We clean hard floors in shops, hotels and hospitals, mostly at night, and can't staff every site. We need an autonomous floor scrubber-dryer that works from the docking stations we already have.

1. Volume: 1,500 machines a year.
2. Scrub a path of at least 400 mm in one pass, with at least 200 N on the floor.
3. Scrub to within 40 mm of a wall on at least one side.
4. Pick the water up again on straights and in turns.
5. Carry 38 L of clean water and hold 36 L of dirty water.
6. Drive at 1.2 m/s, and climb 8% ramps with a full tank.
7. Run 4.5 hours of light cleaning on a charge. Recharge within 3 hours at the dock's 30 A.
8. Pass a door 850 mm wide. Length at most 950 mm, height at most 1,150 mm, dry mass at most 125 kg.
9. Fit the dock, which the machine meets nose first and up to 10 mm off to either side. Heights are above the floor:
   - two charging pads for a 24 V battery, on the centreline at 447 and 493 mm;
   - two signal pads at 470 mm, 31 mm either side of the centreline;
   - a 15 mm water nozzle on the centreline at 732 mm;
   - a funnel for dirty water, on the centreline under an outlet at 324 mm.
10. Stop when it touches anything ahead, and by a button that a bystander can reach. Aim for performance level d of ISO 13849-1. Leave no gap at moving parts where a finger or toe can be caught.
11. Staff must be able to push it by hand with 250 N, empty both tanks away from the dock, and change the parts that wear on the floor without tools.

---

**What the ramp, the wall and the dock ask**

With 110 kg dry (an estimate) and 38 kg of water, the ramp pulls with 148 × 9.81 × 0.08 = 116 N. Rolling at 2% adds 29 N and the squeegee's drag about 33 N. The brushes, whose bristles run at 2.7 m/s, add about 247 × 0.4 × 1.2 / (2 × 2.7) = 22 N. So the wheels must push with 200 N. The hardest steady push comes from the drive itself: two wheels at 20 N m peak and 72 mm radius push with 2 × 20 / 0.072 = 555 N against whatever stops the machine, be it a wall, a snag or the dock.

**Fitting the layout between wheels and caster**

| Choice | Taken | Dropped, and why |
|---|---|---|
| Scrubbing | Two 228 mm discs, staggered | One 400 mm disc. To reach the wall it must stay ahead of the right tyre, which starts 72 mm ahead of the axle. It would then run through the caster to the nose. |
| Tanks | Recovery tank in a bay of the solution tank, both central | Side by side, 140 mm off centre. As 36 kg changes sides, it tips the machine with 36 × 9.81 × 0.14 = 49 N m. |
| Drive | Hub motors | Gear motors lying inboard. An 80 mm motor has about 95 mm between the wheel's leg and the lifted brush guard. |
| Squeegee | Trailing on a kingpin | Fixed 200 mm behind the axle. In a 0.5 m turn it meets the floor askew by atan(200/500) = 22°. |

The right disc runs 14 mm ahead of the right tyre. The left one reaches back between the wheels. Together they cover 450 mm and overlap by 6 mm. The deck is set off to the right, so the right disc's edge runs 34.5 mm inside the squeegee's tip.

That puts the deck outside the body. A steel fender, bolted to the base plate, roofs the gap there, takes the knocks and carries its own safety edge.

**Pressing and lifting the tools**

Deck and squeegee each hang on two 130 mm links, 45 mm apart, which keep them level. The links, pins and bushes are common to both lifts.

- **Deck:** it weighs 104 N. Two diagonal springs at 208 N add 2 × 208 × 45/131 = 143 N, which makes 247 N on the floor.
- **Brush motors:** each disc carries about 123 N at a mean radius of 95 mm. With a friction of 0.4 that takes 4.7 N m, against 5 N m rated and 12 peak. At the top of the deck's float it is 5.1 N m, for moments only. The 0.4 is a guess and has to be measured: from 0.43 on, a stronger motor is needed.
- **Deck lift:** the deck rises 40 mm. The stretched springs and the weight then need about 317 N, against the actuator's 750 N. A slot at the pin lets the deck float 10 mm either way.
- **Squeegee:** 40 N of weight and 15 N of spring. A Bowden cable lifts it 40 mm with 15.7 mm of pull. The other 9.3 mm of the stroke are slack, so that the blades can follow the floor over a ramp's crest.

**A squeegee that lets go**

The 739 mm squeegee swings 18° each way, until its carrier meets a stop on a wheel leg. If it snags at speed, it slides out of open slots: two knobs clamp four faces at 720 N, and 4 × 720 × 0.2 = 576 N. The 22 mm kingpin then sees up to 116 MPa, and yields at 190; the release force has to be measured. A slow snag may only stall the wheels, which push with 555 N.

**Driving**

Each hub motor needs 200 × 0.072 / 2 = 7.2 N m on the ramp and gives 9 N m rated. At 1.2 m/s it turns at 160 rpm. On the ramp the holding brakes must bear 116 × 0.072 / 2 = 4.2 N m each, which their maker has to confirm. The key switch's PUSH position releases them, so staff can move it.

**Water and air**

The solution tank's switch stops filling at 38 L, and an overflow opens at 42 L. The recovery tank's switch trips at 36 L. Behind it, a float ball shuts the path to the blower. The tank's walls are 7 mm thick because of the blower's 12 kPa of vacuum. A rubber tray under it leads drips away from the battery.

The suction hose bends at 132 mm. It swings with the squeegee, so the rear skirts stop 120 mm from the middle on each side.

**Meeting the dock**

The water coupling's funnel takes the nozzle from 11 mm to either side, through a slit flap. It stands on a plate across the mast, which bends with 115 of S235's 235 MPa if the wheels push at full torque. Copper bars serve the pads. The dock's pilot voltage switches on the battery's charge port, so a flat battery can still charge.

**Power and stopping**

The battery holds 24 V × 80 Ah = 1,920 Wh, which allows 427 W over 4.5 hours. In light cleaning the computer has to throttle brushes and blower, to keep the whole machine within that.

A safety relay watches the stop button and both safety edges. It opens the main contactor and takes the torque off both motor drives, without software.

**Materials and processes at 1,500 a year**

| Pieces | Material | Process, and what it asks |
|---|---|---|
| Base plate, legs, brackets, mast, posts, shelf, bumper bar | S235, 2.28 to 6.35 mm | Laser and bend, welded, powder coated; tenons locate most pieces, bends have a radius of one thickness |
| Rails, fender posts; fender wall | S235 | Sawn, the posts also drilled and tapped; rolled |
| Board tray | S235, zinc plated | Laser and bend |
| Links, deck plate, yoke, towers, caster arms | Stainless 304 | Laser and bend; they stay wet |
| Springs | Stainless 304 | Wound |
| Kingpin, roller posts | Stainless 303 | Turned |
| Brush hubs | Aluminium 6061-T6 | Turned, milled, broached, anodised |
| Squeegee carrier | Aluminium A356 | Cast with a tapered channel, then drilled |
| Both tanks | HDPE, 5 and 7 mm | Rotational moulding; rounded edges, ports cut afterwards |
| Shells, covers, skirts, hood, lid | ABS, mostly 2.5 to 3.5 mm | Injection moulding; draft |
| Brush guard; contact carrier; end rollers; light strips | PP; PA6-GF30; acetal; PC | Injection moulding |
| Blades; flap; gasket | NR; EPDM; foam | Cut from sheet, the flap and gasket by die |
| Drip tray | EPDM | Moulded |
| Blade holder; standpipe | HDPE | Milled; sawn tube |
| Contact bars | Copper, nickel plated | Milled |
| Input/output board | FR4 | Etched, assembled, varnished |

Motors, actuators, blower, pump, valves, casters, battery, drives, computer and sensors are bought.

**Cables**

The wheel motors' cables run in clips under the base plate and enter through the hollow axles. Other looms drop through lined openings. Loops are left at the deck and at the lid's hinge.

**Building and servicing it**

1. Weld and coat the frame, line its cable ways, and fit what hangs below.
2. Build both lifts on a bench. Slide the squeegee's onto its kingpin, and pin the deck's to its bracket.
3. Fit the mast's units and the battery.
4. Fit the shelf with its blower, then slide the solution tank in under it. Lower in the recovery tank.
5. Add wheels, covers, lid and tools. Set the squeegee's cable with the squeegee lifted.

Brush discs hang on magnets. Two hand knobs free the blade holder. Nuts on the squeegee's end rollers and on the front caster's axle would need a spanner, so a hand knob holds each roller, and the caster's wheel turns on a ball-lock pin that pulls out. Capped hoses at the rear drain both tanks, down to the last litre or two.

**Check against the brief**

| Need | Verdict |
|---|---|
| 400 mm path, 200 N | Met on straights: 450 mm; 247 N, and about 226 N at the bottom of the float. In left turns tighter than about 2 m the discs leave a narrow strip between them, 10 mm at 0.5 m; they must overlap by 11 mm more, which leaves 439 mm |
| 40 mm from a wall | Met on the right: 34.5 mm, with the squeegee's tip at the wall; steering within the 5.5 mm left is to be tested |
| Pick-up on straights and in turns | To be tested |
| 38 L and 36 L | Met: the switches trip there, 4 L below the overflow and about 2 L before the float shuts |
| 1.2 m/s | Met: 160 rpm at the wheels, of the 212 that 200 W give at 9 N m |
| 8% ramp | Torque met: 7.2 of 9 N m; grip on wet floors to be tested |
| 4.5 hours | To be tested, and only throttled; at an estimated 700 W it is 2.7 hours. At full speed the brushes alone take 266 W, so a power budget must first show what speeds 427 W allow |
| 3-hour charge | 80/30 = 2.7 hours; the taper at the end is to be tested |
| 850 mm door | Met: 739 mm; a swung squeegee reaches 395 mm from the middle |
| Length, height | Met: about 830 mm long, 855 mm with the squeegee swung; 1,020 mm high |
| 125 kg dry | Estimated 110 kg; to be weighed |
| Dock, 10 mm off | Met for clean water (the funnel takes 11 mm) and for the pads (the shortest bars reach 27 mm to either side); the dirty-water funnel is to be tested |
| Stopping, level d | Missed for overhanging and for low obstacles: the edges feel nothing more than 79 mm above the floor, and the front one nothing below 57 mm. On the left, nothing feels what only the squeegee's end meets. The relay is rated for level d; the whole chain is to be tested. Touch-sensing covers on the relay must replace the nose's fixed ones, from near the floor up to the lidar, and the squeegee's left end needs an edge; their clearance on ramps and at the dock has to be worked out. They must also give way further than the edges' 10 mm, and the machine must slow down before it touches: with the torque off, only the holding brakes, at the ramp's 116 N, and 84 N of drag stop it, from 1.2 m/s in about 148 × 1.2² / (2 × 200) = 0.53 m. The stop button is met: it is in reach on the lid, 956 mm up |
| No gaps that trap | Missed at the drive wheels, which stand open below 109 mm and which the squeegee's ends swing up to; the deck's fender ends 45 mm above the floor and needs a flexible strip below it, or the falling deck can catch a toe; the rest is to be tested with probes. Each drive wheel needs a guard down to near the floor, and the squeegee must sit further back, so that a toe's room stays between them at full swing. The length leaves 95 mm for that and for the touch bar asked for below; whether this is enough, and how the squeegee and its stops then take turns and ramps, has to be worked out |
| 250 N on the handle | Met on the level: 29 + 33 + 247 × 0.4 = 161 N, even with the tools down; the handle's strength is to be tested |
| Tool-free wear parts | Met for brushes, blades, wiper and the squeegee's end rollers and small casters; missed for the drive wheels, which need tools. The front caster's wheel comes off by its pin, but only with the nose lifted. With the weight an estimated 130 mm ahead of the axle, that takes 110 × 9.81 × 130 / 470 = 298 N under the bumper bar, and is to be tried |
| Emptying by hand | Missed in part: about 2 L of dirty and 1 L of clean water stay below the hoses' ports. For the dirty rest, the screen needs a command that opens the dock's valve over a bucket; the clean rest can run out by the filter's bowl. Both are to be tried |

A trade-off I accept:

- On the left, the scrubbed path ends 254 mm inside the squeegee's tip, so walls must be followed on the right.

Two points stay open:

- Heels on the swing stops keep the machine from tipping back, but hang 12 mm above the floor and limit the door strips it can cross: how high are yours?
- A snagged right brush loads the deck bracket's weld with an estimated 170 MPa; what the weld bears, also in fatigue, has to be worked out, then tested.

One gap I don't accept: no touch edge covers the rear, the left side behind the nose, or anything higher than 79 mm; the lidar and cameras must see such obstacles, and their view to the rear is to be tested. The machine backs out of the dock, and its suction hose and squeegee then go first. So it needs a touch bar that stands behind both, and a touch edge on its left side, clear of the squeegee's swing.

The model that follows lacks the touch covers, the further touch edges, the rear touch bar, the wheel guards, the fender's strip, the discs' further overlap and the squeegee's place further back, and can't be released without them. The drive wheels have their motors built in: may your staff use tools to change them?

design.py (build123d, millimetres) builds the pieces and their assembly, and ends with product, the parts list, where each made piece names the folder of its shop programs. Its other words: bodies: what moves as one, the first standing still; joins: how the copies of a body hold; joints: a tree, each at 0 in the pose drawn; holds_by: the pair that keeps a setting, or hand, or load; stops: copies that meet at the end of a range; loops: pins that close a linkage; couples: gears, screws, belts and cables; rolls: how it runs on the floor; springs: their two ends; cables: drawn only; order: each copy with the way it comes from, and how far; show: about six seconds of the product at work; along: threaded on before the wire is fixed; carries: the load of its use; yearly: how many are made in a year; spec: the ratings, loads, sizes and flows of such a product; drives: what moves each axis; tools: tool points with their payload. Part 1 of 5:

FILE: design.py
"""Autonomous scrubber-dryer. The front is -y, its left side +x, the origin on the floor under the rear axle."""

from functools import cache
from math import asin, atan2, copysign, cos, degrees, hypot, radians, sin, tan

from build123d import *


CUT, KEEP = Mode.SUBTRACT, Mode.INTERSECT
LEFT, RIGHT = 1, -1
SIDES = (LEFT, RIGHT)
UP, DOWN, AHEAD, BACK, PORT, STARBOARD = (0, 0, 1), (0, 0, -1), (0, -1, 0), (0, 1, 0), (1, 0, 0), (-1, 0, 0)
FLOOR, PLATE, SHEET, THIN = 6.35, 4.76, 3.04, 2.28  # stock gauges
CLEAR = {3: 3.4, 4: 4.5, 5: 5.5, 6: 6.6, 8: 9, 10: 11}  # clearance holes
CLINCH = {4: 5.4, 5: 6.4, 6: 8.75}  # holes for self-clinching nuts
PILOT, BIG_PILOT = 2.3, 3.3  # for 2.9 and 4.2 thread-forming screws

# The body in plan: tangent arcs (radius, heading at the end) from the nose round to the tail
NOSE_Y, TOP_NOSE_Y = -475, -305
PLAN = [(448, 14), (60, 24), (255, 46), (255, 66), (490, 90.5), (1100, 98), (295, 135), (200, 168)]
TOP_PLAN = [(3000, 2), (10, 24), (24, 46), (270, 66), (430, 90.5), (480, 98), (190, 135), (160, 168)]
HEM_Z, SKIRT_Z, LIP_Z, WAIST_Z, CREASE_Z, TOP_Z = 57, 224, 229.5, 232, 859, 938
LEAN, TAIL_LEAN, TAIL_TUCK, LID_TUCK, SKIRT_FLARE = 2, 3.5, 150, 190, 5
WALL, LIGHT_WALL = 3.5, 2.5
SEAM_X, SEAM_TOP_X, SEAM_Z, GAP = 115, 109, 855, 1
SKIRT_SEAM_Y = -134
SKIRT_END_X = 120  # the suction hose swings between the rear skirts' ends, with the squeegee down or lifted

# The three flat faces that the covers and fittings hang on
FRONT = Pos(0, -461, 0) * Rot(-LEAN, 0, 0)  # y = 0 is the face of the mast
SIDE = Pos(285, 0, 0) * Rot(0, -LEAN, 0)  # x = 0 is the face of the left post
TAIL = Pos(0, 246, 0) * Rot(TAIL_LEAN, 0, 0)  # y = 0 is the flat back of the solution tank

# Front panel, on FRONT: width, height, corner radius, middle height
FLAP, FLAP_Y, FLAP_T = (162, 67, 22, 732), -9.5, 2
CONTACTS = (133, 73, 10, 470)
DRAIN = (182, 78, 24, 326)
PANEL_SCREWS = [(s * x, z) for x, z in ((95, 673), (73, 470)) for s in SIDES]
FLAP_SCREWS = [(s * 62, FLAP[3] + k * 41) for s in SIDES for k in (-1, 1)]
SLIT_PITCH, SLIT_LONG, SLIT_TALL = 47, 134, 40
SLIT = 1  # the narrowest punch
HOOD_Z, HOOD_SEAT, HOOD_EDGE, HOOD_SCREWS = 791, -13.8, 2, [(s * 52, 798) for s in SIDES]
POD_Z, POD_PAD, POD_TILT = 843, -22.8, 32
POD_SCREWS, POD_LEAD = [(s * 11.5, 6) for s in SIDES], (0, 3)
CARRIER_FACE, BAR_T, BAR_PROUD, BAR_THREAD = -18.5, 10, 5, 6.7
POWER_BAR, SENSE_BAR = (116, 16, 80), (54, 11, 38)  # length, height, screw pitch
LUG_WINDOW, LUG_T, CONE_T = (19, 9.5, 2), 0.8, 1  # each lug lies on the bare copper, under a conical spring washer
POWER_BARS = [(0, CONTACTS[3] + k * 23) for k in (1, -1)]
SENSE_BARS = [(s * 31, CONTACTS[3]) for s in SIDES]
CARRIER_SCREWS = [(0, CONTACTS[3] + k * 43) for k in (1, -1)]
LINER_SCREWS = [(s * 85, DRAIN[3]) for s in SIDES]
CUP_DEPTH, CUP_FLANGE, SPOUT_Z = 50, 2, 324
INLET_D, INLET_BARB = 40, (40, 28)  # the dock's coupling stands behind the middle cross of the flap: its funnel, and its barb's reach and height
TROUGH_X, TROUGH_TOP, TROUGH_END, TROUGH_FALL = (-53, 19), 718, 90, 6  # under the coupling
TONGUE_X, TONGUES_Z, TONGUE_T = 96, (400, 590, 810), 2.5

# Side shell and side cover, on SIDE: (y, z)
COVER_FRONT = [(-160, WAIST_Z), (-149, 716, 30), (-86.5, 758)]
COVER_REAR = [(-86.5, 580, 60), (-30, 503, 50), (-30, WAIST_Z)]
COVER_SCREWS, COVER_TANK_SCREW = [(-150, 268), (-142, 370), (-114, 728)], (-54, 351)
COVER_SINK, TAB_T = 2, 3.5
SIDE_POD, SIDE_PAD = (-117, 805), 15.5
SKIRT_SCREWS = [(y, z) for y in (-159, -116) for z in (202, 129)]
STANDOFF, TAIL_SCREW, TAIL_TAB_X = 8, (104, 180), 234
LIMITER_D, LIMITER_LONG, LIMITER_FLANGE = 9, 2.8, (16, 2)  # steel sleeves in the skirts take the screws' squeeze
SKIRT_FLAT, TAIL_FLAT = STANDOFF - SHEET + LIMITER_FLANGE[1], TAIL_TAB_X + LIMITER_FLANGE[1]
SKIRT_SEAT, TAIL_SEAT = SKIRT_FLAT + LIMITER_LONG, TAIL_FLAT + LIMITER_LONG
ARCH, ARCH_R, ARCH_X, ARCH_BLEND = (-6, 75), 82, 302, 24
NOTCH_Y = {LEFT: -272, RIGHT: -336}  # the right notch is longer, for the fender of the offset deck
EDGE_TOP, EDGE_PROUD, CAP_LONG = 76, 10, 28
EDGE_LEAD = (-100, -474, 69)
KEY_SWITCH, CHARGE_SOCKET = (-124, 664), (-124, 610)  # in the right post
PANEL_HOLE = 22.3  # IEC 60947-5-1
FAN, FAN_X, FAN_SIZE, FAN_PITCH = (-238, 385), 241, (80, 80, 25), 71.5  # in the right shell; the holes of an 80 mm fan
FAN_SCREWS = [(FAN[0] + a * FAN_PITCH / 2, FAN[1] + b * FAN_PITCH / 2) for a in SIDES for b in SIDES]
LOUVRE, LOUVRE_PITCH, LOUVRES, SHROUD_D = 6, 9, 8, 77

# Hood and lid
LIDAR = Pos(0, -390, 920) * Rot(10, 0, 0)
LIDAR_SCREWS = [(a * 21, b * 21) for a in SIDES for b in SIDES]
LIGHT_X, LIGHT_Y, LIGHT_Z, LIGHT_SLOPE, LIGHT_LONG, LIGHT_WIDE = 78, -378, 897, 29, 68, 17
LID_FRONT_Y, LID_SIDE_Z, LID_EDGE, RIM_Z, RIM_SLOPE = -309, 883, 6, 857, 6.5
GRIP_Y, GRIP_PLATE, GRIP_PLATE_Y = -208, (160, 38, 1.52), -232
GRIP_STUDS, GRIP_PAD_Z = [(s * 62, -238) for s in SIDES], 933
SCREEN, SCREEN_Y, SCREEN_SINK = (226, 152), 36, 7
SCREEN_SCREWS = [(s * 100, SCREEN_Y + k * 91) for s in SIDES for k in (-1, 1)]
BEACON, STOP_BUTTON, START_BUTTON = (0, -100), (-146, -10), (-145, 89)
HINGE_X, HINGE_Y, HINGE_Z, HINGE_WIDE, LEAF_T, LID_OPEN = 66, 200, 897, 40, 3, 80
LID_SCREWS = [(s * HINGE_X + k * 12, y) for s in SIDES for k in (-1, 1) for y in (130, 162)]
HINGE_SCREWS = [(s * HINGE_X, z) for s in SIDES for z in (862, 802)]  # on TAIL, one over the other, so that they pull and push and don't twist the wall
LEAF_SLOT, ARM_SLOT = 13, 6  # the lid is set to the shells in these slots, whatever the tank's size within 1 %
CATCH, CATCH_D, CATCH_HIGH, KEEPER = (0, -289), 20, 6, (22, 2)  # a pot magnet on the hood stops the lid and holds it shut
CATCH_Z = TOP_Z - WALL - KEEPER[1] - CATCH_HIGH

# Tanks
TANK_WALL, TANK_FRONT_Y = 5, -85
LEDGE_Z, LEDGE_FALL = 534, 3  # the bay's floor stays 8 under the shelf, and falls to the chute in the tail
BAY_HALF, BAY_REAR, BAY_R, CHUTE_HALF, CHUTE_R = 214, 102, 95, 28, 22  # the recovery tank's hoses leave by the chute too, and touch nothing
TANK_EDGE, BED_RAMP = 8, 38  # powder fills no sharper corner
PANEL_PLANE, PANEL, PANEL_DEEP, PANEL_RAMP = Plane((248, 84, 505), x_dir=(-0.41, 0.91, 0), z_dir=(0.91, 0.41, 0.05)), (96, 340, 12), 3, 20
HANDLE_RISE, HANDLE_BLEND, HANDLE_ROOT = 14.5, 10, [(205, 85, 850), (231, 105, 859)]
HANDLE = Plane((0, 20, 838), x_dir=PORT, z_dir=(0, -sin(radians(HANDLE_RISE)), cos(radians(HANDLE_RISE))))
HANDLE_ROWS = [(238, -50, 15, 19), (243, 14, 15, 21), (235, 74, 15, 22), (217, 126, 15, 22), (193, 174, 15, 22), (153, 215, 15, 22), (86, 235, 15, 22), (0, 238, 15, 22)]  # x, y, half width, half height
TANK_SCREWS = [(s * x, y) for x, y in ((232, -50), (110, 165)) for s in SIDES]
TANK_OUTLET, TANK_INLET, LOW_SWITCH, TANK_DRAIN = (120, 20), (-205, 440), (-3, 265), (50, 252)
FULL_SWITCH, OVERFLOW, OVERFLOW_LONG = (LOW_SWITCH[0], 503), (-62, 550), 320  # at 38 L and at 42 L
HOSE_CLIP, DUMP_CLIP = [Plane((s * 156.5, 180, 738), z_dir=(s * 0.55, 0.83, 0.06)) for s in SIDES]
HOSE_D = 22
FILLER, TANK_SLIDE = (106, 146), 105  # the tank slides in under the shelf, with its outlet in a slot
# In the recovery tank the high switch trips at 804 (36 L), the float shuts at 820, and the inlet's lip lies at 835, 130 behind the tank's middle: on an 8 % ramp it keeps 39.5 L
SUCTION_Z, SUCTION_D, SUCTION_IN, SPIGOT_LONG = 850, 40, 77, 36
DUMP_Z, DUMP_D = 586, 46  # the hand drain of the recovery tank
BOSS_D, BOSS_HEAD = 16, 22
SHELF_Z, SHELF_HALF, SHELF_END, BEAM_LEG = 545, 209, 10, 30  # the recovery tank stands on the steel alone
DRIP_T, DRIP_RIM, DRIP_SIZE = 2, 22, (404, 438, 86)  # the rubber tray between them
DIRTY_LOW = SHELF_Z + DRIP_T
DIRTY_Y, DIRTY_TOP, DIRTY_SIZE, MOUTH, MOUTH_Y = -112, 890, (388, 404, 78), (320, 300, 50), -118
DIRTY_WALL, DIRTY_OUTLET, HIGH_SWITCH = 7, (-20, -284), (60, 804)  # the wall bears a 12 kPa vacuum
DIRTY_DRAFT, DIRTY_EDGE = 1.3, 12
DIRTY_SCREWS = [(-22, -235), (-160, -142)]
DISH, RIB_PITCH, RIB_TOP, COVER_T = 6, 45, 12, 3  # of the tank cover
COVER_KNOBS, EAR, FERRULE_D = [(s * 68, k * 177) for s in SIDES for k in (-1, 1)], 26, 10  # from the mouth's middle; they draw the cover's feet down on the tank
GASKET_FREE, GASKET_T = 5, 3.5
BLOWER, BLOWER_TURN, BLOWER_PCD, BLOWER_FOOT, STANDPIPE = (-118, -232), -60, 170, 5, 340
INLET_SEAL = (50, 16)  # the standpipe slides in it, however the tank's floor rises under the vacuum
BLOWER_OUTLET, EXHAUST_D, EXHAUST_BEND = (-52, 82, -36), 40, 30
# When the high switch trips, the ball floats 16 short of its seat, and 20 L/s of air lift it with 0.1 N of its 0.22 N
FLOAT_X, FLOAT_TURN, FLOAT_D, FLOAT_SEAT, FLOAT_RISE, FLOAT_SLOT = 62, 45, 60, 36, 60, 24
FLOAT_COLLAR = (44, 26)

# Frame
BASE_LOW, BASE_HALF = WAIST_Z - FLOOR, 273.8
RAIL, RAIL_X, RAIL_Y, RAIL_LONG = 25, 184.5, -53.5, 294
LEG_X, LEG_HALF, LEG_FOOT, CASTER_HALF = 196, 41, 26, 66
TENON, TENON_PLAY, SLOT = 4, 0.25, 5  # tenons locate the welded pieces; no slot in the base plate is narrower than this
BUMPER_Z, BUMPER_WIDE, BUMPER_END_Y, BUMPER_LEG = 60, 28, -344, (204, 228)
STAY_X, STAY_TOP, STAY_FOOT = 85, (-420, -370), (-470, -448)
MAST_HALF, MAST_DEEP, MAST_TOP = 106, 96, 836
BRIDGE_Z, BRIDGE_TENON, HOSE_WAY_Y = (706, 768), 20, MAST_DEEP - INLET_BARB[1]  # the plate across the mast that the dock pushes on
POST_Y, POST_FLANGE = (-178, -98), 30
TRAY_Z, TRAY_SCREWS = (388, 690), [(84, z) for z in (410, 665)]
SHELF_SCREWS = [(s * 248, z) for s in SIDES for z in (504, 524)]
SHELF_FRONT_SCREWS = [(s * 88, 560) for s in SIDES]
BRACKET_SCREWS = [(s * 76, z) for s in SIDES for z in (812, 828)]
FLOOR_WAYS = [((96, 40, 12), (0, -362)), *[((26, 56, 12), (s * 125, -394)) for s in SIDES]]  # for the looms: size, place
MAST_WAY, MAST_WAY_D, TRAY_WAY, TRAY_WAY_Z = (50, 535), 36, (90, 18, 8), 526
LOOM_Z, LOOM_X, LOOM_Y = 208, {LEFT: 161, RIGHT: -207}, -430  # the motors' cables, under the floor
LOOM_CLIPS = [(LOOM_X[LEFT], -270, 0), (LOOM_X[LEFT], -140, 0), (0, LOOM_Y, -90), (LOOM_X[RIGHT], -322, 0), (LOOM_X[RIGHT], -165, 0), (-95, -366, 37), (-148, -391, -50)]  # x, y, turn
LOOM_FOOT = 13  # from a clip's loop to its screw
BATTERY, BATTERY_AT, BATTERY_FEET = (230, 180, 255), (118, -198), (-68, 32)
BOARD, BOARD_Z, BOARD_STANDOFF, BOARD_HOLES = (160, 110, 1.6), 455, 10, [(a * 75, b * 50) for a in SIDES for b in SIDES]
PLUG_PITCH, PLUG_ROW = 3, 44  # Micro-Fit 3.0: they latch, and no two are alike
PLUGS = {"supply": (-60, -PLUG_ROW), "bay": (-32, -PLUG_ROW), "floor": (42, -PLUG_ROW), "safety": (-57, PLUG_ROW), "bus": (-33, PLUG_ROW), "computer": (28, PLUG_ROW), "top": (54, PLUG_ROW)}
FOOT_T, TERMINAL = 4, (14, 10)  # a terminal is a stud with its lug and nut

# Running gear
WHEEL_R, WHEEL_X, TYRE_WIDE, TREAD, AXLE_D, AXLE_FLATS = 72, 268, 62, 30, 16, 13
CASTER_Y, CASTER_HIGH, CASTER_R, CASTER_TRAIL = -380, 103, 37.5, 30
CASTER_SCREWS = [(a * 32, b * 25) for a in SIDES for b in SIDES]

# The two lifts share their links, pins and bushes
LINK, LINK_GAP, LIFT, CLEVIS_WIDE, PIN_D, PIN_BACK = 130, 45, 40, 60, 10, 17
LINK_SWING = degrees(asin(LIFT / 2 / LINK))
LINK_RUN = LINK * cos(radians(LINK_SWING))
LINK_INNER = CLEVIS_WIDE / 2 + 1.5
# Springs: wire, outside diameter, coils, and free length from the middle of one hook's wire to the other's
DECK_SPRING = (3.8, 24, 22, 124)  # 208 N, lifted 340 N; two add 143 N to the deck's 104 N
SQUEEGEE_SPRING = (2.5, 20, 34, 120)  # 44 N; it adds 15 N to the squeegee's 40 N
SPRING_SPAN = hypot(LINK_RUN, LINK_GAP - LIFT / 2) + PIN_D  # over the far sides of the pins

# Brush deck, set off to the right so that it reaches the wall
BRUSH_R, BRUSHES = 114, [(1, -105), (-221, -200)]
DECK_X, DECK_PIN_Y, DECK_PIN_Z, DECK_Z = -110, -165, 102, 58
MOTOR_PCD, MOTOR_HIGH, SHAFT_D = 72, 88, 15
HUB_D, HUB_Z, HUB_FLANGE_Z, HUB_HEX, MAGNET_PCD = 78, (28, 52), 42, 40, 62
NOZZLES = [(1, -167), (-177, -244)]
GUARD_SCREWS = [(66, -105), (1, -40), (-221, -135), (-221, -265)]
DECK_BRACKET_BACK = 38  # 555 N on the right brush bend the bracket with 170 MPa at its weld
GUARD_LOW, GUARD_R, WIPER_SPAN = 16, BRUSH_R + 5.5, (118, 250)  # spans are in degrees from +x, about the right brush
# Where the deck stands out from the body, it rises and falls inside a fender that is bolted to the frame
FENDER_R, FENDER_Z, FENDER_SPAN, FENDER_EDGE_SPAN, FENDER_EDGE_Z = 125, (45, 108), (115, 268), (130, 248), 64
FENDER_POSTS, FENDER_POST_D, FENDER_THREAD, FENDER_BAY = [(-231, -285), (-231, -97)], 25, 22, (-205, 74)  # the bay clears the motor: its middle and radius
RAM_Y, RAM_LOW, RAM_HIGH, RAM_EYE, FLOAT = -124, 92, 297, 14, 10
RAM_CHEEK = (RAM_EYE + PLATE + 1) / 2

# Squeegee
BLADE_HALF, BLADE_T, BLADE_HIGH = 369.5, 3, 52
FRONT_BLADE, REAR_BLADE = (1200, 181), (775, 222)  # radius, y in the middle
CARRIER_HALF, CARRIER_LOW, CARRIER_TOP, CARRIER_WALL, HOLDER_T = 345, 14, 60, 5, 19
PEGS_Z, PEG_HOLE, PEGS = 42, (3.9, 9.5), {FRONT_BLADE: (130, 275), REAR_BLADE: (45, 250)}
KNOBS, PORT_Y, STUB_TILT = [(s * 80, 199) for s in SIDES], 203, 35
SPACER, RELEASE_WASHER = (12, 12), (37, 3)  # each release knob stops on a spacer, with its disc springs at 720 N
HOLDER_BOLTS, HEAD_HOLE = [(s * 140, 191) for s in SIDES], 15
ROLLER, ROLLER_R, ROLLER_HIGH = (327, 142), 35, 21
ARM_AT, ARM_TURN, ARM_T, ARM_BOLTS, ARM_RISER, ARM_HIGH, ARM_REACH = (209, 178), 15, 3.42, 15, 30, 26, 76
SKID_R, SKID_TRAIL, SKID_HEAD = 24, 25, 63
KINGPIN_Y, KINGPIN_D, KINGPIN_PCD, YOKE_Z, SWING = -12, 22, 38, (115, 208), 18  # the blade's ends swing up to the tyres
KINGPIN_PILOT, YOKE_BORE, YOKE_FLANGE = (12, 4), 25, 28
SWING_STOP_X, SWING_STOP_Z, HEEL_Z = 187, 50, 12
YOKE_PIN_Y, YOKE_PIN_Z, ROPE_X, ROPE_Z, ROPE_PULL = 28, 140, 17, 193, 15.7
FERRULE_SHANK, GUIDE_D, GUIDE_BEND, GUIDE_TURN = 14, 5, 36, 30  # the ferrule's tube leads the wire over the upper link's pin
PULLER_X, PULLER_Y, PULLER_STROKE, ROPE_STOP_Y = 125, -300, 25, -114
ROPE_BORE, ROPE_SLACK = 3.2, PULLER_STROKE - ROPE_PULL


# ---------------------------------------------------------------- shapes that the pieces are built from

def figure(points):
    """A face from its corners; a third number rounds that corner."""
    corners, edges = [], []
    for before, (x, y, *r), after in zip([points[-1], *points], points, [*points[1:], points[0]]):
        p = Vector(x, y)
        a, b = (Vector(*before[:2]) - p).normalized(), (Vector(*after[:2]) - p).normalized()
        half = radians(a.get_angle(b)) / 2
        corners.append([p + a * (r[0] / tan(half)), p + (a + b).normalized() * (r[0] / sin(half) - r[0]), p + b * (r[0] / tan(half))] if r else [p])
    for this, following in zip(corners, [*corners[1:], corners[0]]):
        if len(this) == 3:
            edges.append(Edge.make_three_point_arc(*this))
        if (this[-1] - following[0]).length > 1e-6:
            edges.append(Edge.make_line(this[-1], following[0]))
    return Face(Wire(edges))


def oblong(w, h, r, x=0, y=0):
    return figure([(x + a * w / 2, y + b * h / 2, *[r][:bool(r)]) for a, b in ((1, -1), (1, 1), (-1, 1), (-1, -1))])


def both(half):
    """The corners of a symmetric outline, from those of its +x half."""
    return [*half, *[(-x, *rest) for x, *rest in half[::-1]]]


def prism(plane, face, start, end):
    """A face or its corners, drawn out between two heights over a plane."""
    face = face if isinstance(face, Face) else figure(face)
    return Solid.extrude(plane.offset(start) * face, plane.z_dir * (end - start))


def blend(plane, *levels):
    """A straight-sided loft through (height, face) levels."""
    return Solid.make_loft([plane.offset(h) * face.outer_wire() for h, face in levels], ruled=True)


def drafted(plane, size, x, y, start, end, draft, grow=0):
    """A round-cornered block that has its size at start and narrows by the draft toward end."""
    w, h, r = size[:3]
    less = abs(end - start) * tan(radians(draft))
    return blend(plane, *[(z, oblong(w + 2 * g, h + 2 * g, max(r + g, 0.5), x, y)) for z, g in ((start, grow), (end, grow - less))])


def block(x0, x1, y0, y1, z0, z1):
    return Solid.make_box(abs(x1 - x0), abs(y1 - y0), abs(z1 - z0), Plane((min(x0, x1), min(y0, y1), min(z0, z1))))


def rod(start, way, d, length, draft=0):
    plane = Plane(start, z_dir=way)
    return Solid.make_cone(d / 2, d / 2 - length * tan(radians(draft)), length, plane) if draft else Solid.make_cylinder(d / 2, length, plane)


def turned(profile):
    """A solid of revolution about z, from (radius, z) corners."""
    return Solid.revolve(Plane.XZ * figure(profile), 360, Axis.Z)


def hexagon(flats, z0, z1):
    return prism(Plane.XY, ring_of(6, flats / cos(radians(30))), z0, z1)


def ring_of(count, circle, start=0, x=0, y=0):
    return [(x + circle / 2 * cos(radians(start + 360 * k / count)), y + circle / 2 * sin(radians(start + 360 * k / count))) for k in range(count)]


def folded(line, t):
    """The section of a bent sheet that lies left of the line, with an inside radius of one thickness."""
    ways = [(Vector(*b) - Vector(*a)).normalized() for a, b in zip(line, line[1:])]
    near, far = [], []
    for p, a, b in zip(line, [ways[0], *ways], [*ways, ways[-1]]):
        q, turn = Vector(*p) + Vector(-a.Y - b.Y, a.X + b.X) * (t / (1 + a.dot(b))), a.cross(b).Z
        near.append((*p, *[2 * t if turn > 0 else t][:abs(turn) > 1e-9]))
        far.append((q.X, q.Y, *[t if turn > 0 else 2 * t][:abs(turn) > 1e-9]))
    return figure(near + far[::-1])


def sharp_edges(part, least=45):
    """Edges whose two faces meet at more than the least angle."""
    faces = {}
    for face in part.faces():
        for edge in face.edges():
            faces.setdefault(edge, []).append(face)
    return [edge for edge, pair in faces.items() if len(pair) == 2 and pair[0].normal_at(edge @ 0.5).get_angle(pair[1].normal_at(edge @ 0.5)) > least]


def drill(spots, way, d, length):
    add([rod(spot, way, d, length) for spot in spots], mode=CUT)


def seen_from(frame, shape):
    return frame.inverse() * shape


def handed(side, shape):
    return shape if side == LEFT else shape.mirror(Plane.YZ)


def spot(frame, x, y, z):
    return (frame * Pos(x, y, z)).position


def stand(point, way):
    """A place whose z axis points along way."""
    return Location(Plane(point, x_dir=BACK if way[0] else PORT, z_dir=way))


def flank(side):
    """SIDE, or its counterpart on the right."""
    return Pos(side * SIDE.position.X, 0, 0) * Rot(0, -side * LEAN, 0)


FACING = Plane.XZ  # (x, z), heights toward the front
PROFILE = Plane.YZ  # (y, z), heights toward the left


# ---------------------------------------------------------------- the skin that all covers are cut from

def outline(nose, arcs, inset, z, rise=0):
    """rise lifts what lies behind the front of the tank."""
    x, y, heading, half = 0, nose + inset, 0, []
    for r, end in [*arcs, (None, 180)]:
        r = r - inset if r else x / sin(radians(heading))
        cx, cy = x - r * sin(radians(heading)), y + r * cos(radians(heading))
        half.append([(cx + r * sin(radians(a)), cy - r * cos(radians(a))) for a in (heading, (heading + end) / 2, end)])
        (x, y), heading = half[-1][-1], end
    other = [[(-u, v) for u, v in arc[::-1]] for arc in half[::-1]]
    whole = [[other[-1][0], half[0][0], half[0][2]], *half[1:-1], [half[-1][0], half[-1][2], other[0][2]], *other[1:-1]]
    return Wire([Edge.make_three_point_arc(*[(u, v, z + rise * max(0, v - TANK_FRONT_Y)) for u, v in arc]) for arc in whole])


def level(z, inset, tuck=0, rise=0):
    """The wall's outline at a height; tuck draws the tail in."""
    arcs = [(r - tuck * (z - WAIST_Z) / (CREASE_Z - WAIST_Z) * (r == 1100), heading) for r, heading in PLAN]
    return outline(NOSE_Y, arcs, inset + (z - WAIST_Z) * tan(radians(LEAN)), z, rise)


@cache
def trunk(inset=0, tuck=0):
    return Solid.make_loft([level(100, inset, tuck), level(960, inset, tuck)], ruled=True)


@cache
def skin(inset=0, tuck=0, rise=0):
    return Solid.make_loft([level(100, inset, tuck), level(CREASE_Z - 0.45 * inset, inset, tuck, rise), outline(TOP_NOSE_Y, TOP_PLAN, 0.38 * inset, TOP_Z - inset)], ruled=True)


def skirt_level(z, inset):
    flare = SKIRT_FLARE * (SKIRT_Z - z) / (SKIRT_Z - HEM_Z)
    arcs = [(r + flare * {490: 2.4, 1100: 26}.get(r, 0), heading) for r, heading in PLAN]
    return outline(NOSE_Y - flare, arcs, inset + (z - WAIST_Z) * tan(radians(LEAN)), z)


@cache
def skirt(inset=0):
    return Solid.make_loft([skirt_level(0, inset), skirt_level(290, inset)], ruled=True)


def between_seams(gap):
    return prism(FACING, both([(SEAM_X + gap, 100), (SEAM_X + gap, WAIST_Z), (SEAM_TOP_X + gap, CREASE_Z), (SEAM_TOP_X + gap, 1000)]), 200, 600)


def rim_z(y):
    """Height of the tank's sloping rim, which the lid shuts on."""
    return RIM_Z + (y - TANK_FRONT_Y) * tan(radians(RIM_SLOPE))


# ---------------------------------------------------------------- covers

def shell_profile():
    return figure([(-520, WAIST_Z), *COVER_FRONT, (COVER_FRONT[-1][0], 871), (-107, LID_SIDE_Z, 30), (-274, LID_SIDE_Z, 25), (LID_FRONT_Y - GAP, 933), (LID_FRONT_Y - GAP, 950), (-520, 950)])


def cover_zone(grow):
    """The side cover's bed in the shell, open to the rear."""
    (y0, z0), (y1, z1, r), (y2, z2) = COVER_FRONT
    slope = (z2 - z1) / (y2 - y1)
    return figure([(y0 - grow - 2.5, z0 - 110), (0, z0 - 110), (0, z2 - y2 * slope + 1.2 * grow), (y1 - grow, z1 + 0.53 * grow, r + grow)])


def shell_bevel(deeper=0):
    return SIDE * blend(PROFILE, (10 - deeper, cover_zone(-1)), (13 - deeper, cover_zone(14)), (150, cover_zone(14.5)))


def side_pad(inset=0):
    """The raised flat under the side camera; it runs up to the crease."""
    y, z = SIDE_POD
    top = CREASE_Z - 3.5 - inset
    return SIDE * (drafted(PROFILE, (43, 120, 21.4), y, z + 33, SIDE_PAD - inset, 4 - inset, -6, -inset) & prism(FACING, [(-9, 700), (20, 700), (20, top - 3 - 0.6 * inset), (-9, top + 14 - 0.6 * inset)], 0, 200))


def make_side_shell(side=LEFT):
    y, z = SIDE_POD
    with BuildPart() as shell:
        add(skin() + side_pad())
        add([skin(WALL), side_pad(3.2)], mode=CUT)
        add(prism(PROFILE, shell_profile(), 100, 320), mode=KEEP)
        add([between_seams(GAP / 2), shell_bevel()], mode=CUT)
        # tongues that lie on the mast, behind the front panel
        for h in TONGUES_Z:
            add(FRONT * prism(FACING, [(TONGUE_X - 7, h - 11), (140, h - 12), (140, h + 12), (TONGUE_X - 7, h + 11)], 0, TONGUE_T) & skin(1))
            add((FRONT * block(SEAM_TOP_X, 140, -7, -1, h - 11, h + 11) & skin(1)) - between_seams(GAP / 2))
            add(FRONT * prism(FACING, [(80, h - 2.6), (TONGUE_X + 2.3, h - 2.3, 2.2), (TONGUE_X + 2.3, h + 2.3, 2.2), (80, h + 2.6)], -1, 4), mode=CUT)
        # tabs that lie on the post, under the side cover
        for v, h in COVER_SCREWS:
            tab = oblong(50, 18, 6, v - 17, h)
            add(SIDE * (prism(PROFILE, tab, 0, TAB_T) & prism(PROFILE, cover_zone(3), -1, 12)))
            add(SIDE * ((prism(PROFILE, tab, 0, 9.9) & prism(PROFILE, cover_zone(3), -1, 12)) - prism(PROFILE, cover_zone(0), -2, 13)))
        drill([spot(SIDE, -1, v, h) for v, h in COVER_SCREWS], PORT, 5, 6)
        drill([spot(SIDE, 10, y + a, z + b) for a, b in POD_SCREWS], PORT, CLEAR[3], 8)
        drill([spot(SIDE, 10, y + POD_LEAD[0], z + POD_LEAD[1])], PORT, 9, 8)
        if side == RIGHT:
            # the fan's shroud, bosses and louvres
            add((rod((FAN_X, *FAN), PORT, SHROUD_D + 4, 45, -0.6) - rod((FAN_X, *FAN), PORT, SHROUD_D, 45, 0.6)) & skin(1.5))
            add([rod((FAN_X, v, h), PORT, 8, 45, -0.5) & skin(1.5) for v, h in FAN_SCREWS])
            add([rod((FAN_X, v, h), PORT, BIG_PILOT + 0.1, 45, 0.5) & skin(WALL) for v, h in FAN_SCREWS], mode=CUT)
            for h in [(k - (LOUVRES - 1) / 2) * LOUVRE_PITCH for k in range(LOUVRES)]:
                long = LOUVRE + 2 * ((SHROUD_D / 2 - 5) ** 2 - h ** 2) ** 0.5
                add(drafted(PROFILE, (long, LOUVRE, LOUVRE / 2 - 0.1), FAN[0], FAN[1] + h, FAN_X + 10, FAN_X + 45, 0.6), mode=CUT)
    return handed(side, shell.part)


def cover_profile():
    return figure([(y + GAP * (k < 2), z - GAP * (k == 2), *r) for k, (y, z, *r) in enumerate(COVER_FRONT)] + COVER_REAR)


def make_side_cover(side=LEFT):
    screws = [*COVER_SCREWS, COVER_TANK_SCREW]
    with BuildPart() as cover:
        add(seen_from(SIDE, trunk(COVER_SINK) - trunk(COVER_SINK + LIGHT_WALL)))
        add([rod((TAB_T, y, z), PORT, 12, 10, -2) & seen_from(SIDE, trunk(COVER_SINK + 1)) for y, z in screws])
        add(prism(PROFILE, cover_profile(), TAB_T, 20), mode=KEEP)
        add([rod((TAB_T + 2, y, z), PORT, 8, 10, -2) for y, z in screws], mode=CUT)
        drill([(0, y, z) for y, z in screws], PORT, CLEAR[4], 8)
        if side == RIGHT:
            add([rod((0, y, z), PORT, 32, 20, 1) for y, z in (KEY_SWITCH, CHARGE_SOCKET)], mode=CUT)
    return handed(side, cover.part)


def window(size, back, grow=0):
    """An opening of the front panel, with its draft."""
    return drafted(FACING, size, 0, size[3], -back, 60, -2, grow)


def front_pad(inset=0):
    return prism(FACING, oblong(44 - 2 * inset, 80 - 2 * inset, 21.9 - inset, 0, POD_Z + 12), 20, -POD_PAD - inset)


def make_front_panel():
    inside = seen_from(FRONT, trunk(1.5))
    with BuildPart() as panel:
        add(seen_from(FRONT, trunk() - trunk(WALL)))
        add(front_pad())
        add(prism(FACING, oblong(36, 40, 5, 0, POD_Z + 15), 10, -POD_PAD - 2.8), mode=CUT)
        add(seen_from(FRONT, between_seams(-GAP / 2) & block(-200, 200, -600, 0, WAIST_Z, SEAM_Z - GAP / 2)), mode=KEEP)
        # rims round the flap and the drain opening, and bosses
        for size, back in ((FLAP, FLAP_Y), (DRAIN, -LIGHT_WALL - 0.2)):
            add(drafted(FACING, size, 0, size[3], -back, 25, -2, 2.2) & inside)
        add([rod((x, 0, z), AHEAD, 8.5, 25, -1) & inside for x, z in PANEL_SCREWS])
        add([rod((x, FLAP_Y, z), AHEAD, 6, 15, -1) & inside for x, z in FLAP_SCREWS])
        add([rod((x, HOOD_SEAT, z), AHEAD, 8, 5, -2) & inside for x, z in HOOD_SCREWS])
        add([window(FLAP, FLAP_Y + 1), window(DRAIN, -1)], mode=CUT)
        fillet([edge for wire in panel.faces().sort_by(SortBy.AREA)[-1].inner_wires() for edge in wire.edges()], 1.5)
        add(window(CONTACTS, -10), mode=CUT)
        add(window((88, 22, 4, HOOD_Z), -10), mode=CUT)
        for x, z in PANEL_SCREWS:
            add([rod((x, 1, z), AHEAD, CLEAR[4], 30, -0.6), rod((x, -panel_seat(x), z), AHEAD, 8.5, 10, -2)], mode=CUT)
        drill([(x, FLAP_Y, z) for x, z in FLAP_SCREWS], AHEAD, PILOT, 6.4)
        drill([(x, -10, z) for x, z in HOOD_SCREWS] + [(x, -10, POD_Z + z) for x, z in POD_SCREWS], AHEAD, CLEAR[3], 15)
        drill([(POD_LEAD[0], -10, POD_Z + POD_LEAD[1])], AHEAD, 9, 15)
    return panel.part


def panel_seat(x):
    """How far in front of the mast a face screw's head bears."""
    return 10.5 if abs(x) > 80 else 15


def pedestal(inset=0):
    """The lidar's plinth; its front carries the wall on upward."""
    plinth = drafted(Plane.XY, (113, 160, 5), 0, -402, SEAM_Z - 1 - 20 * bool(inset), 945, 2, -inset) & trunk(inset - 0.4)
    plinth -= LIDAR * block(-100, 100, -150, 150, -inset, 80)
    plinth = plinth.chamfer(5.5 - 0.5 * inset, None, [e for e in plinth.edges() if e.center().Y < -420 and e.bounding_box().size.Z > 30])
    return plinth if inset else plinth.fillet(2, plinth.faces().sort_by(Axis.Z)[-1].edges())


def light_slot(side, grow, low, high):
    return prism(Plane.XY, oblong(LIGHT_WIDE + 2 * grow, LIGHT_LONG + 2 * grow, LIGHT_WIDE / 2 + grow - 0.1, side * LIGHT_X, LIGHT_Y), low, high)


def catch_tab():
    """It reaches back under the lid's front edge."""
    edge, end, low = LID_FRONT_Y - GAP, CATCH[1] + CATCH_D / 2 + 1, CATCH_Z - LIGHT_WALL
    side_view = [(edge - 2.2, low, 3), (end, low), (end + 0.05, CATCH_Z), (edge + 0.3, CATCH_Z, 0.8), (edge, TOP_Z - 4.5), (edge - 2.5, TOP_Z - 5.5)]
    return prism(PROFILE, side_view, -30, 30) & prism(FACING, both([(CATCH_D, low), (CATCH_D + 0.4, TOP_Z)]), 0, 400)


def make_hood():
    with BuildPart() as hood:
        add(skin() & between_seams(-GAP / 2))
        add(pedestal())
        fillet([edge for edge in sharp_edges(hood.part) if edge.length > 100 and 50 < abs(edge.center().X) < 60 and edge.center().Y < LID_FRONT_Y], 3)  # the plinth's roots
        add(block(-200, 200, -600, LID_FRONT_Y - GAP, SEAM_Z, 1000), mode=KEEP)
        add([skin(WALL), pedestal(SHEET)], mode=CUT)
        add([light_slot(s, 0.1, 860, 940) for s in SIDES], mode=CUT)
        add(catch_tab())
        drill([(*CATCH, CATCH_Z)], DOWN, CLEAR[4], LIGHT_WALL)
        drill([spot(LIDAR, x, y, -1.5) - Vector(0, 0, 4) for x, y in LIDAR_SCREWS], UP, 5.5, 8)
        drill([spot(LIDAR, 0, 0, -1.5) - Vector(0, 0, 6)], UP, 20, 12)
    return hood.part


SLOPE = Plane((0, 0, 0), x_dir=PORT, z_dir=(0, -sin(radians(LIGHT_SLOPE)), cos(radians(LIGHT_SLOPE))))


def make_light_strip():
    with BuildPart() as lens:
        with BuildSketch(Plane.XY.offset(-30)):
            SlotOverall(LIGHT_LONG, LIGHT_WIDE, rotation=90)
        extrude(amount=60)
        split(bisect_by=SLOPE.offset(1), keep=Keep.BOTTOM)
        split(bisect_by=SLOPE.offset(-2.5), keep=Keep.TOP)
    return lens.part


def lid_profile():
    return figure([(LID_FRONT_Y + GAP, 950), (LID_FRONT_Y + GAP, 934), (-273, LID_SIDE_Z + 2, 23), (-106, LID_SIDE_Z + 2, 32), (TANK_FRONT_Y, 873), (TANK_FRONT_Y, RIM_Z + 3), (260, rim_z(260) + 3), (260, 950)])


def grip_pocket(grow=0):
    """Under the plate it is narrower, to leave a land for the studs."""
    top, floor = TOP_Z + 2 - 1.5 * grow, TOP_Z - 26 - grow
    return drafted(Plane.XY, (154, 58, 14), 0, GRIP_Y + 11, top, floor, 5, grow) + drafted(Plane.XY, (100, 60, 12), 0, GRIP_Y - 10, top, floor, 5, grow)


def screen_window(grow=0):
    return drafted(Plane.XY, (*SCREEN, 10), 0, SCREEN_Y, TOP_Z - SCREEN_SINK, TOP_Z + 2 - 1.5 * grow, -5, grow)


def lid_skin(inset=0):
    """Its shoulder starts at the tank's rim."""
    body = skin(inset, LID_TUCK, tan(radians(RIM_SLOPE)))
    return body if inset else body.fillet(LID_EDGE, body.faces().sort_by(Axis.Z)[-1].edges())


def make_lid():
    under = TOP_Z - WALL + 1
    with BuildPart() as lid:
        add(lid_skin() - lid_skin(WALL))
        add(prism(PROFILE, lid_profile(), -320, 320), mode=KEEP)
        add([grip_pocket(LIGHT_WALL), screen_window(LIGHT_WALL)])
        # bosses for the screen, the hinges and the grip plate
        add([rod((x, y, 925), UP, 6, under - 925, -1) for x, y in SCREEN_SCREWS])
        add([rod((x, y, HINGE_Z + LEAF_T), UP, 8.5, under - HINGE_Z - LEAF_T, -0.6) for x, y in LID_SCREWS])
        add([rod((x, y, GRIP_PAD_Z), UP, 11, under - GRIP_PAD_Z, -2) for x, y in GRIP_STUDS])
        # ribs that lead the hinges' torque into the shoulder
        add([prism(FACING, [(x - 0.9, HINGE_Z + 10), (x + 0.9, HINGE_Z + 10), (x + 1.2, under), (x - 1.2, under)], -y, -230) & lid_skin(1.5) for x, y in LID_SCREWS[::2]])
        add([grip_pocket(), screen_window()], mode=CUT)
        w, h, t = GRIP_PLATE
        add(prism(Plane.XY, oblong(w + 0.6, h + 0.6, h / 2, 0, GRIP_PLATE_Y), TOP_Z - t, TOP_Z + 1), mode=CUT)
        add([block(s * HINGE_X - 22, s * HINGE_X + 22, 175, 220, 880, HINGE_Z + 8) for s in SIDES], mode=CUT)
        drill([(x, y, 925) for x, y in SCREEN_SCREWS], UP, PILOT, 9)
        add([rod((x, y, HINGE_Z + LEAF_T), UP, BIG_PILOT, 35, 0.5) for x, y in LID_SCREWS], mode=CUT)
        drill([(*BEACON, 930), (*STOP_BUTTON, 930)], UP, PANEL_HOLE, 10)
        drill([(x, y, GRIP_PAD_Z) for x, y in GRIP_STUDS], UP, 4.5, 10)
        drill([(x, y, TOP_Z - t - 1.2) for x, y in GRIP_STUDS], UP, 6.5, 10)  # room for the studs' weld flanges
        drill([(*START_BUTTON, 930)], UP, 19.3, 10)
    return lid.part


def make_grip_plate():
    w, h, t = GRIP_PLATE
    with BuildPart() as plate:
        with BuildSketch():
            SlotOverall(w, h)
        extrude(amount=t)
    return plate.part


def skirt_pocket(grow=0):
    pocket = blend(FACING, (447 - grow, oblong(160 + 2 * grow, 67 + 2 * grow, 9 + grow, 0, 143.5)), (490, oblong(188 + 2 * grow, 83 + 2 * grow, 13 + grow, 0, 141.5)))
    return pocket.fillet(4 + grow, pocket.faces().sort_by(Axis.Y)[-1].edges())


def skirt_seats(side, spots, reach=12):
    """The recess and hole of each skirt screw."""
    return [flank(side) * (rod((side * SKIRT_SEAT, y, z), (side, 0, 0), 18, reach, -3) + rod((side * 5, y, z), (side, 0, 0), LIMITER_D, reach)) for y, z in spots]


SKIRT_DRAFT = Pos(290, 0, SKIRT_Z) * Rot(0, 0.6, 0) * Pos(-290, 0, -SKIRT_Z)  # the rear skirts' edges rise toward the tail

def skirt_lip(draft=Location()):
    """It stands behind the shadow gap at the waist."""
    return (skirt(2.6) - skirt(5.2)) & draft * block(-320, 320, -520, 280, SKIRT_Z - 2.5, LIP_Z)


def skirt_notch(side):
    y = NOTCH_Y[side]
    brow = [(y + 2, 98), (y + 20, 109, 25)] if side == LEFT else [(y + 3, 109, 4)]
    return prism(PROFILE, [(y - 10, 0), (y - 10, EDGE_TOP + 1), (y, EDGE_TOP + 2), *brow, (0, 109), (0, 0)], side * 100, side * 320)


def make_front_skirt():
    ledge = BUMPER_Z + PLATE + 0.4
    with BuildPart() as part:
        add(skirt())
        add(skirt_pocket(), mode=CUT)
        fillet([edge for edge in sharp_edges(part.part) if HEM_Z < edge.center().Z < SKIRT_Z], 2.5)
        add(skirt(WALL) - skirt_pocket(SHEET), mode=CUT)
        # a ledge that lies on the bumper bar
        add(prism(PROFILE, [(-490, ledge - 0.3), (-468, ledge), (-468, ledge + 2), (-490, ledge + 2.4)], -70, 70) & skirt(1.5))
        for side in SIDES:
            # flats inside, for the flanges of its limiters
            for y, z in SKIRT_SCREWS[:2]:
                add(handed(side, SIDE * blend(FACING, (-y - 14, oblong(12, 20, 0, SKIRT_FLAT + 6.14, z)), (-y + 70, oblong(13.7, 24, 0, SKIRT_FLAT + 6.14, z))) & skirt(1.5)))
            add([skirt_notch(side), *skirt_seats(side, SKIRT_SCREWS[:2])], mode=CUT)
        drill([Vector(EDGE_LEAD) - Vector(0, 3, 0)], BACK, 6, 10)
        add(block(-320, 320, -520, SKIRT_SEAM_Y - GAP / 2, HEM_Z, SKIRT_Z), mode=KEEP)
        add(skirt_lip() & block(-320, 320, -520, SKIRT_SEAM_Y - GAP / 2, 0, 300))
    return part.part


def arched_skirt(inset=0):
    """The skirt, with the left wheel's arch blended in."""
    r, x = ARCH_R - 0.75 * inset, ARCH_X - inset
    with BuildPart() as body:
        add([skirt(inset), stand((0, *ARCH), PORT) * turned([(0, x - 60), (r + 20, x - 60), (r, x, 4.5 - inset), (0, x)])])
        add(block(-320, 320, -520, 320, ARCH[1] + 3, 290), mode=KEEP)
        fillet([edge for edge in sharp_edges(body.part) if ARCH[1] + 4 < edge.center().Z < SKIRT_Z and edge.center().X > x - 50], ARCH_BLEND + inset)
    return body.part


def tail_well(grow=0):
    return rod((TAIL_SEAT - grow, *TAIL_SCREW), PORT, 12.6 + 1.8 * grow, 40, -1.5)


def make_rear_skirt(side=LEFT):
    with BuildPart() as part:
        add(arched_skirt())
        add(arched_skirt(WALL), mode=CUT)
        add([SIDE * rod((SKIRT_FLAT, y, z), PORT, 24, 5) & skirt(1.5) for y, z in SKIRT_SCREWS[2:]])
        add(tail_well(LIMITER_LONG) & skirt(1.5))
        add(SKIRT_DRAFT * prism(PROFILE, [(SKIRT_SEAM_Y + GAP / 2, SKIRT_Z), (SKIRT_SEAM_Y + GAP / 2, 109), (50, 110), (122, 142, 80), (185, 178, 80), (270, 178), (270, SKIRT_Z)], SKIRT_END_X, 320), mode=KEEP)
        add(skirt_lip(SKIRT_DRAFT) & SKIRT_DRAFT * block(SKIRT_END_X, 320, SKIRT_SEAM_Y + GAP / 2, 280, 0, 300))
        add([*skirt_seats(LEFT, SKIRT_SCREWS[2:]), tail_well()], mode=CUT)
        drill([(TAIL_FLAT - 1, *TAIL_SCREW)], PORT, LIMITER_D, 6)
    return handed(side, part.part)


def edge_span(short):
    return prism(Plane.XY, [(-320, -520), (320, -520), (320, NOTCH_Y[LEFT] - short), (0, NOTCH_Y[LEFT] - short), (0, NOTCH_Y[RIGHT] - short), (-320, NOTCH_Y[RIGHT] - short)], 0, 200)


def make_safety_edge():
    middle, half = (HEM_Z + EDGE_TOP) / 2, (EDGE_TOP - HEM_Z) / 2
    with BuildPart() as edge:
        add(Solid.make_loft([skirt_level(middle + half * sin(radians(a)), -4 - (EDGE_PROUD - 4) * cos(radians(a))) for a in range(-75, 76, 25)], ruled=True))
        add(skirt(-0.1), mode=CUT)
        add(edge_span(10 + CAP_LONG), mode=KEEP)
    return edge.part


def make_edge_cap(side):
    """The channel that closes each end of the safety edge. Its two clamp screws are drawn with it."""
    y, middle = NOTCH_Y[side] - 10, (HEM_Z + EDGE_TOP) / 2
    floor = (skirt(-6) & block(100, 320, y - 1, y, HEM_Z, EDGE_TOP)).bounding_box().max.X
    with BuildPart() as cap:
        add(skirt(-EDGE_PROUD - 2) & block(100, 320, y - CAP_LONG, y, HEM_Z - 1, EDGE_TOP + 1))
        add(skirt(-0.1), mode=CUT)
        add(prism(PROFILE, oblong(20, 15, 3.5, y, middle), floor, 320), mode=CUT)
        add([stand((floor, y - 5.5, middle + k * 3.7), PORT) * screw("ISO7380 M3x2") for k in (1, -1)])
    return handed(side, cap.part)


# ---------------------------------------------------------------- fittings on the front

POD_FACE = Plane((0, -3.5, 13), x_dir=PORT, z_dir=(0, -sin(radians(POD_TILT)), cos(radians(POD_TILT))))


def pod_body(inset=0):
    base = Wire([Edge.make_ellipse(24 - inset, 19.5 - inset, Plane((0, 1, 0), x_dir=BACK, z_dir=UP))])
    rings = [Wire.make_circle(r, Plane(POD_FACE.offset(h).origin, x_dir=POD_FACE.y_dir, z_dir=POD_FACE.z_dir)) for r, h in ((17 - inset, -0.4 * inset), (11.5 - 0.4 * inset, 5 - inset))]
    return Solid.make_loft([base, *rings], ruled=True)


def pod_moulding():
    with BuildPart() as pod:
        add(pod_body() - pod_body(2))
        add([rod((x, y, 0), UP, 6, 30, -0.6) & pod_body(1) for x, y in POD_SCREWS])
        add([rod((x, y, 0), UP, PILOT + 0.1, 9, 0.6) for x, y in POD_SCREWS], mode=CUT)
    return pod.part


def make_pod():
    with BuildPart() as pod:
        add(pod_moulding())
        drill([POD_FACE.offset(1).origin], POD_FACE.z_dir, 14, 8)
    return pod.part


HOOD_EYE = Plane((0, -30.5, HOOD_Z - 10), x_dir=PORT, z_dir=(0, -sin(radians(35)), -cos(radians(35))))


def hood_body(inset=0):
    side_view = [(-5, HOOD_Z + 20.5 - inset), (-34 + 0.5 * inset, HOOD_Z + 20.2 - inset, 5 - inset), (-47 + 1.35 * inset, HOOD_Z + 1.5 + 0.2 * inset, 3.2 - inset), (-15, HOOD_Z - 20.9 + 1.22 * inset), (-5, HOOD_Z - 21.2 + 1.22 * inset)]
    brow = Plane((0, -34, HOOD_Z + 20.2), x_dir=PORT, z_dir=(0, 13, 18.7))
    bevels = prism(brow, both([(53.5 - 1.4 * inset, -5), (118.5 - 1.4 * inset, 60)]), -80, 80)
    body = prism(PROFILE, side_view, -80, 80) & prism(Plane.XY, both([(75 - inset, 0), (62 - inset, -50)]), HOOD_Z - 30, HOOD_Z + 30) & bevels
    return body if inset else body.fillet(HOOD_EDGE, [edge for edge in sharp_edges(body, 15) if edge.center().Y < -6])


def make_camera_hood():
    with BuildPart() as hood:
        add(hood_body() - hood_body(LIGHT_WALL))
        add([rod((x, -10, z), AHEAD, 5.8, 35, -0.6) & hood_body(1) for x, z in HOOD_SCREWS])
        add(seen_from(FRONT, trunk(-0.05)), mode=CUT)
        add(block(-39, 39, -50, -18, HOOD_Z - 12.5, HOOD_Z - 5.5), mode=CUT)
        add([rod((x, -17, z), AHEAD, PILOT, 20, 0.5) for x, z in HOOD_SCREWS], mode=CUT)
    return hood.part


def make_flap():
    w, h, r, z = FLAP
    with BuildPart() as flap:
        with BuildSketch():
            RectangleRounded(w + 6, h + 26, r)
            SlotOverall(SLIT_LONG, SLIT, mode=CUT)
            with GridLocations(SLIT_PITCH, 0, 3, 1):
                SlotOverall(SLIT_TALL, SLIT, rotation=90, mode=CUT)
            with Locations([(x, v - z) for x, v in FLAP_SCREWS]):
                Circle(CLEAR[3] / 2, mode=CUT)
        extrude(amount=FLAP_T)
    return flap.part


def cup(mouth, z, start, grow=0):
    """The bowl behind an opening, from its flange back."""
    return drafted(FACING, mouth, 0, z, -start - 0.5 * bool(grow), -CUP_DEPTH - grow, 3, grow)


REFILL_MOUTH, LINER_MOUTH = (146, 56, 18), (150, 70, 20)


def trough(grow=0):
    """It reaches back from the cup's floor, under the coupling and its barb."""
    floor = FLAP[3] - REFILL_MOUTH[1] / 2 + 3.2 - grow
    rise, top = (TROUGH_END - CUP_DEPTH) * tan(radians(TROUGH_FALL)), TROUGH_TOP - 0.5 * bool(grow)
    section = lambda less, low: figure([(x, z, *r) for x, k in ((TROUGH_X[0] - grow + less, 1), (TROUGH_X[1] + grow - less, -1)) for z, *r in [(top - less,), (low, 2 + grow)][::k]])
    return blend(FACING, (-CUP_DEPTH + 0.5 - bool(grow), section(0, floor)), (-TROUGH_END, section(1, floor + rise)))


def make_refill_cup():
    """It comes off with the panel: the coupling only reaches through its back. What the coupling or its hose leaks runs forward, and out by the flap."""
    w, h, r, z = FLAP
    start = FLAP_Y + FLAP_T - 0.3
    with BuildPart() as part:
        add(prism(FACING, oblong(w + 6, h + 26, r, 0, z), -start, -start - CUP_FLANGE))
        add([cup(REFILL_MOUTH, z, start, LIGHT_WALL), trough(2)])
        add([cup(REFILL_MOUTH, z, start), trough()], mode=CUT)
        drill([(0, CUP_DEPTH - 1, z)], BACK, INLET_D + 3, 5)
        drill([(x, start, v) for x, v in FLAP_SCREWS], BACK, CLEAR[3], 4)
    return part.part


def liner_bump(grow=0):
    """It hangs from the ceiling, and guides the dock's funnel."""
    return rod((0, 4 + grow, DRAIN[3] + 44), BACK, 46 - 2 * grow, 60, -2)


def make_drain_liner():
    w, h, r, z = DRAIN
    with BuildPart() as liner:
        add(prism(FACING, oblong(w + 6, h + 12, r, 0, z), 0, LIGHT_WALL))
        add(cup(LINER_MOUTH, z, -LIGHT_WALL, LIGHT_WALL) - liner_bump(LIGHT_WALL))
        add(cup(LINER_MOUTH, z, -LIGHT_WALL) - liner_bump(), mode=CUT)
        drill([(x, -3, v) for x, v in LINER_SCREWS], BACK, CLEAR[4], 4)
        drill([(0, CUP_DEPTH - 1, SPOUT_Z)], BACK, 26.8, 5)  # for a G3/4 spout
    return liner.part


def bar_screws():
    return [(x + k * bar[2] / 2, z) for bar, spots in ((POWER_BAR, POWER_BARS), (SENSE_BAR, SENSE_BARS)) for x, z in spots for k in (1, -1)]


def bar_pockets(grow, start, end):
    return [drafted(FACING, (*bar[:2], 3), x, z, -start, -end, -1, grow) for bar, spots in ((POWER_BAR, POWER_BARS), (SENSE_BAR, SENSE_BARS)) for x, z in spots]


def carrier_body(inset=0):
    w, h, r, z = CONTACTS
    return drafted(FACING, (w - 1, h - 1, r), 0, z, 0, -CARRIER_FACE - inset, 1.5, -inset)


def make_contact_carrier():
    floor = CARRIER_FACE - BAR_PROUD + BAR_T
    with BuildPart() as carrier:
        add(carrier_body())
        add(prism(FACING, oblong(30, 100, 6, 0, CONTACTS[3]), 0, LIGHT_WALL))
        add(carrier_body(2) & block(-80, 80, floor + LIGHT_WALL, 1, 0, 1000), mode=CUT)
        add((carrier_body(2) & block(-80, 80, -30, 1, CONTACTS[3] - 29, CONTACTS[3] + 29)).cut(*bar_pockets(2.2, floor + LIGHT_WALL, CARRIER_FACE)), mode=CUT)
        add(bar_pockets(0.2, floor, CARRIER_FACE - 1), mode=CUT)
        drill([(x, floor - 1, z) for x, z in bar_screws()], BACK, CLEAR[4], 5)
        add([drafted(FACING, LUG_WINDOW, x + 4, z, 1 - floor, -4 - floor, -1) for x, z in POWER_BARS + SENSE_BARS], mode=CUT)
        drill([(x, -3, z) for x, z in CARRIER_SCREWS], BACK, CLEAR[4], 4)
    return carrier.part


def make_bar(size):
    length, high, pitch = size
    with BuildPart() as bar:
        with BuildSketch():
            RectangleRounded(length, high, 3)
        extrude(amount=BAR_T)
        chamfer(bar.edges().group_by(Axis.Z)[-1], 0.8)
        add([Pos(k * pitch / 2, 0) * turned([(0, 0), (2, 0), (2, BAR_THREAD), (1.65, BAR_THREAD), (1.65, BAR_THREAD + 1.2), (0, BAR_THREAD + 2.2)]) for k in (1, 0, -1)], mode=CUT)
    return bar.part


def make_power_bar():
    return make_bar(POWER_BAR)


def make_sense_bar():
    return make_bar(SENSE_BAR)


# ---------------------------------------------------------------- tanks

@cache
def handle(inset):
    rows = [*HANDLE_ROWS, *[(-x, *rest) for x, *rest in HANDLE_ROWS[-2::-1]]]
    path = Edge.make_spline([Vector(x, y) for x, y, *_ in rows])
    return Solid.make_loft([HANDLE * Wire([Edge.make_ellipse(high - inset + 0.01, wide - inset, Plane((x, y, 0), x_dir=UP, z_dir=path.tangent_at(Vector(x, y))))]) for x, y, wide, high in rows])


def tank_bay(grow=0):
    """The bay of the recovery tank, and the chute from it through the tail."""
    low, high, ends = LEDGE_Z - 30, 945, (-200, 300)
    plan = lambda g: figure(both([(BAY_HALF + g, ends[0]), (BAY_HALF + g, BAY_REAR + g, BAY_R + g), (CHUTE_HALF + g, BAY_REAR + g, CHUTE_R - g), (CHUTE_HALF + g, ends[1])]))
    ledge = Plane((0, TANK_FRONT_Y, LEDGE_Z - grow), x_dir=PORT, z_dir=(0, sin(radians(LEDGE_FALL)), cos(radians(LEDGE_FALL))))
    with BuildPart() as bay:
        add(blend(Plane.XY, *[(z, plan(grow + (z - LEDGE_Z) * tan(radians(DIRTY_DRAFT)))) for z in (low, high)]))
        split(bisect_by=ledge, keep=Keep.TOP)
        fillet([edge for edge in bay.faces().sort_by(Axis.Z)[0].edges() if ends[0] + 1 < edge.center().Y < ends[1] - 1], 6 + grow)
    return bay.part


def cover_bed(inset):
    """The bed in the tank's flank that the side cover lies in; a ramp leads down to it."""
    (y0, z0, r0), (y1, z1, r1), (y2, z2) = COVER_REAR
    foot = figure([(2 * y0 - y1, 200), (y2, 200), (y1, z1, r1), (2 * y0 - y1, 2 * z0 - z1)]).outer_wire()
    wider = lambda high: Face(foot.offset_2d(0.3 + inset * tan(radians(BED_RAMP / 2)) + high / tan(radians(BED_RAMP)), Kind.INTERSECTION))
    return SIDE * blend(PROFILE, *[(TAB_T - inset + high, wider(high)) for high in (0, 14)])


def flank_panel(inset):
    """The shallow panel that stiffens each rear quarter."""
    w, h, r = PANEL
    spread = 16 / tan(radians(PANEL_RAMP))
    sunk = PANEL_PLANE.offset(-inset / cos(radians(PANEL_RAMP)))
    return blend(sunk, (-12, oblong(w, h, r)), (4, oblong(w + 2 * spread, h + 2 * spread, r + spread))) - trunk(inset + PANEL_DEEP, TAIL_TUCK)
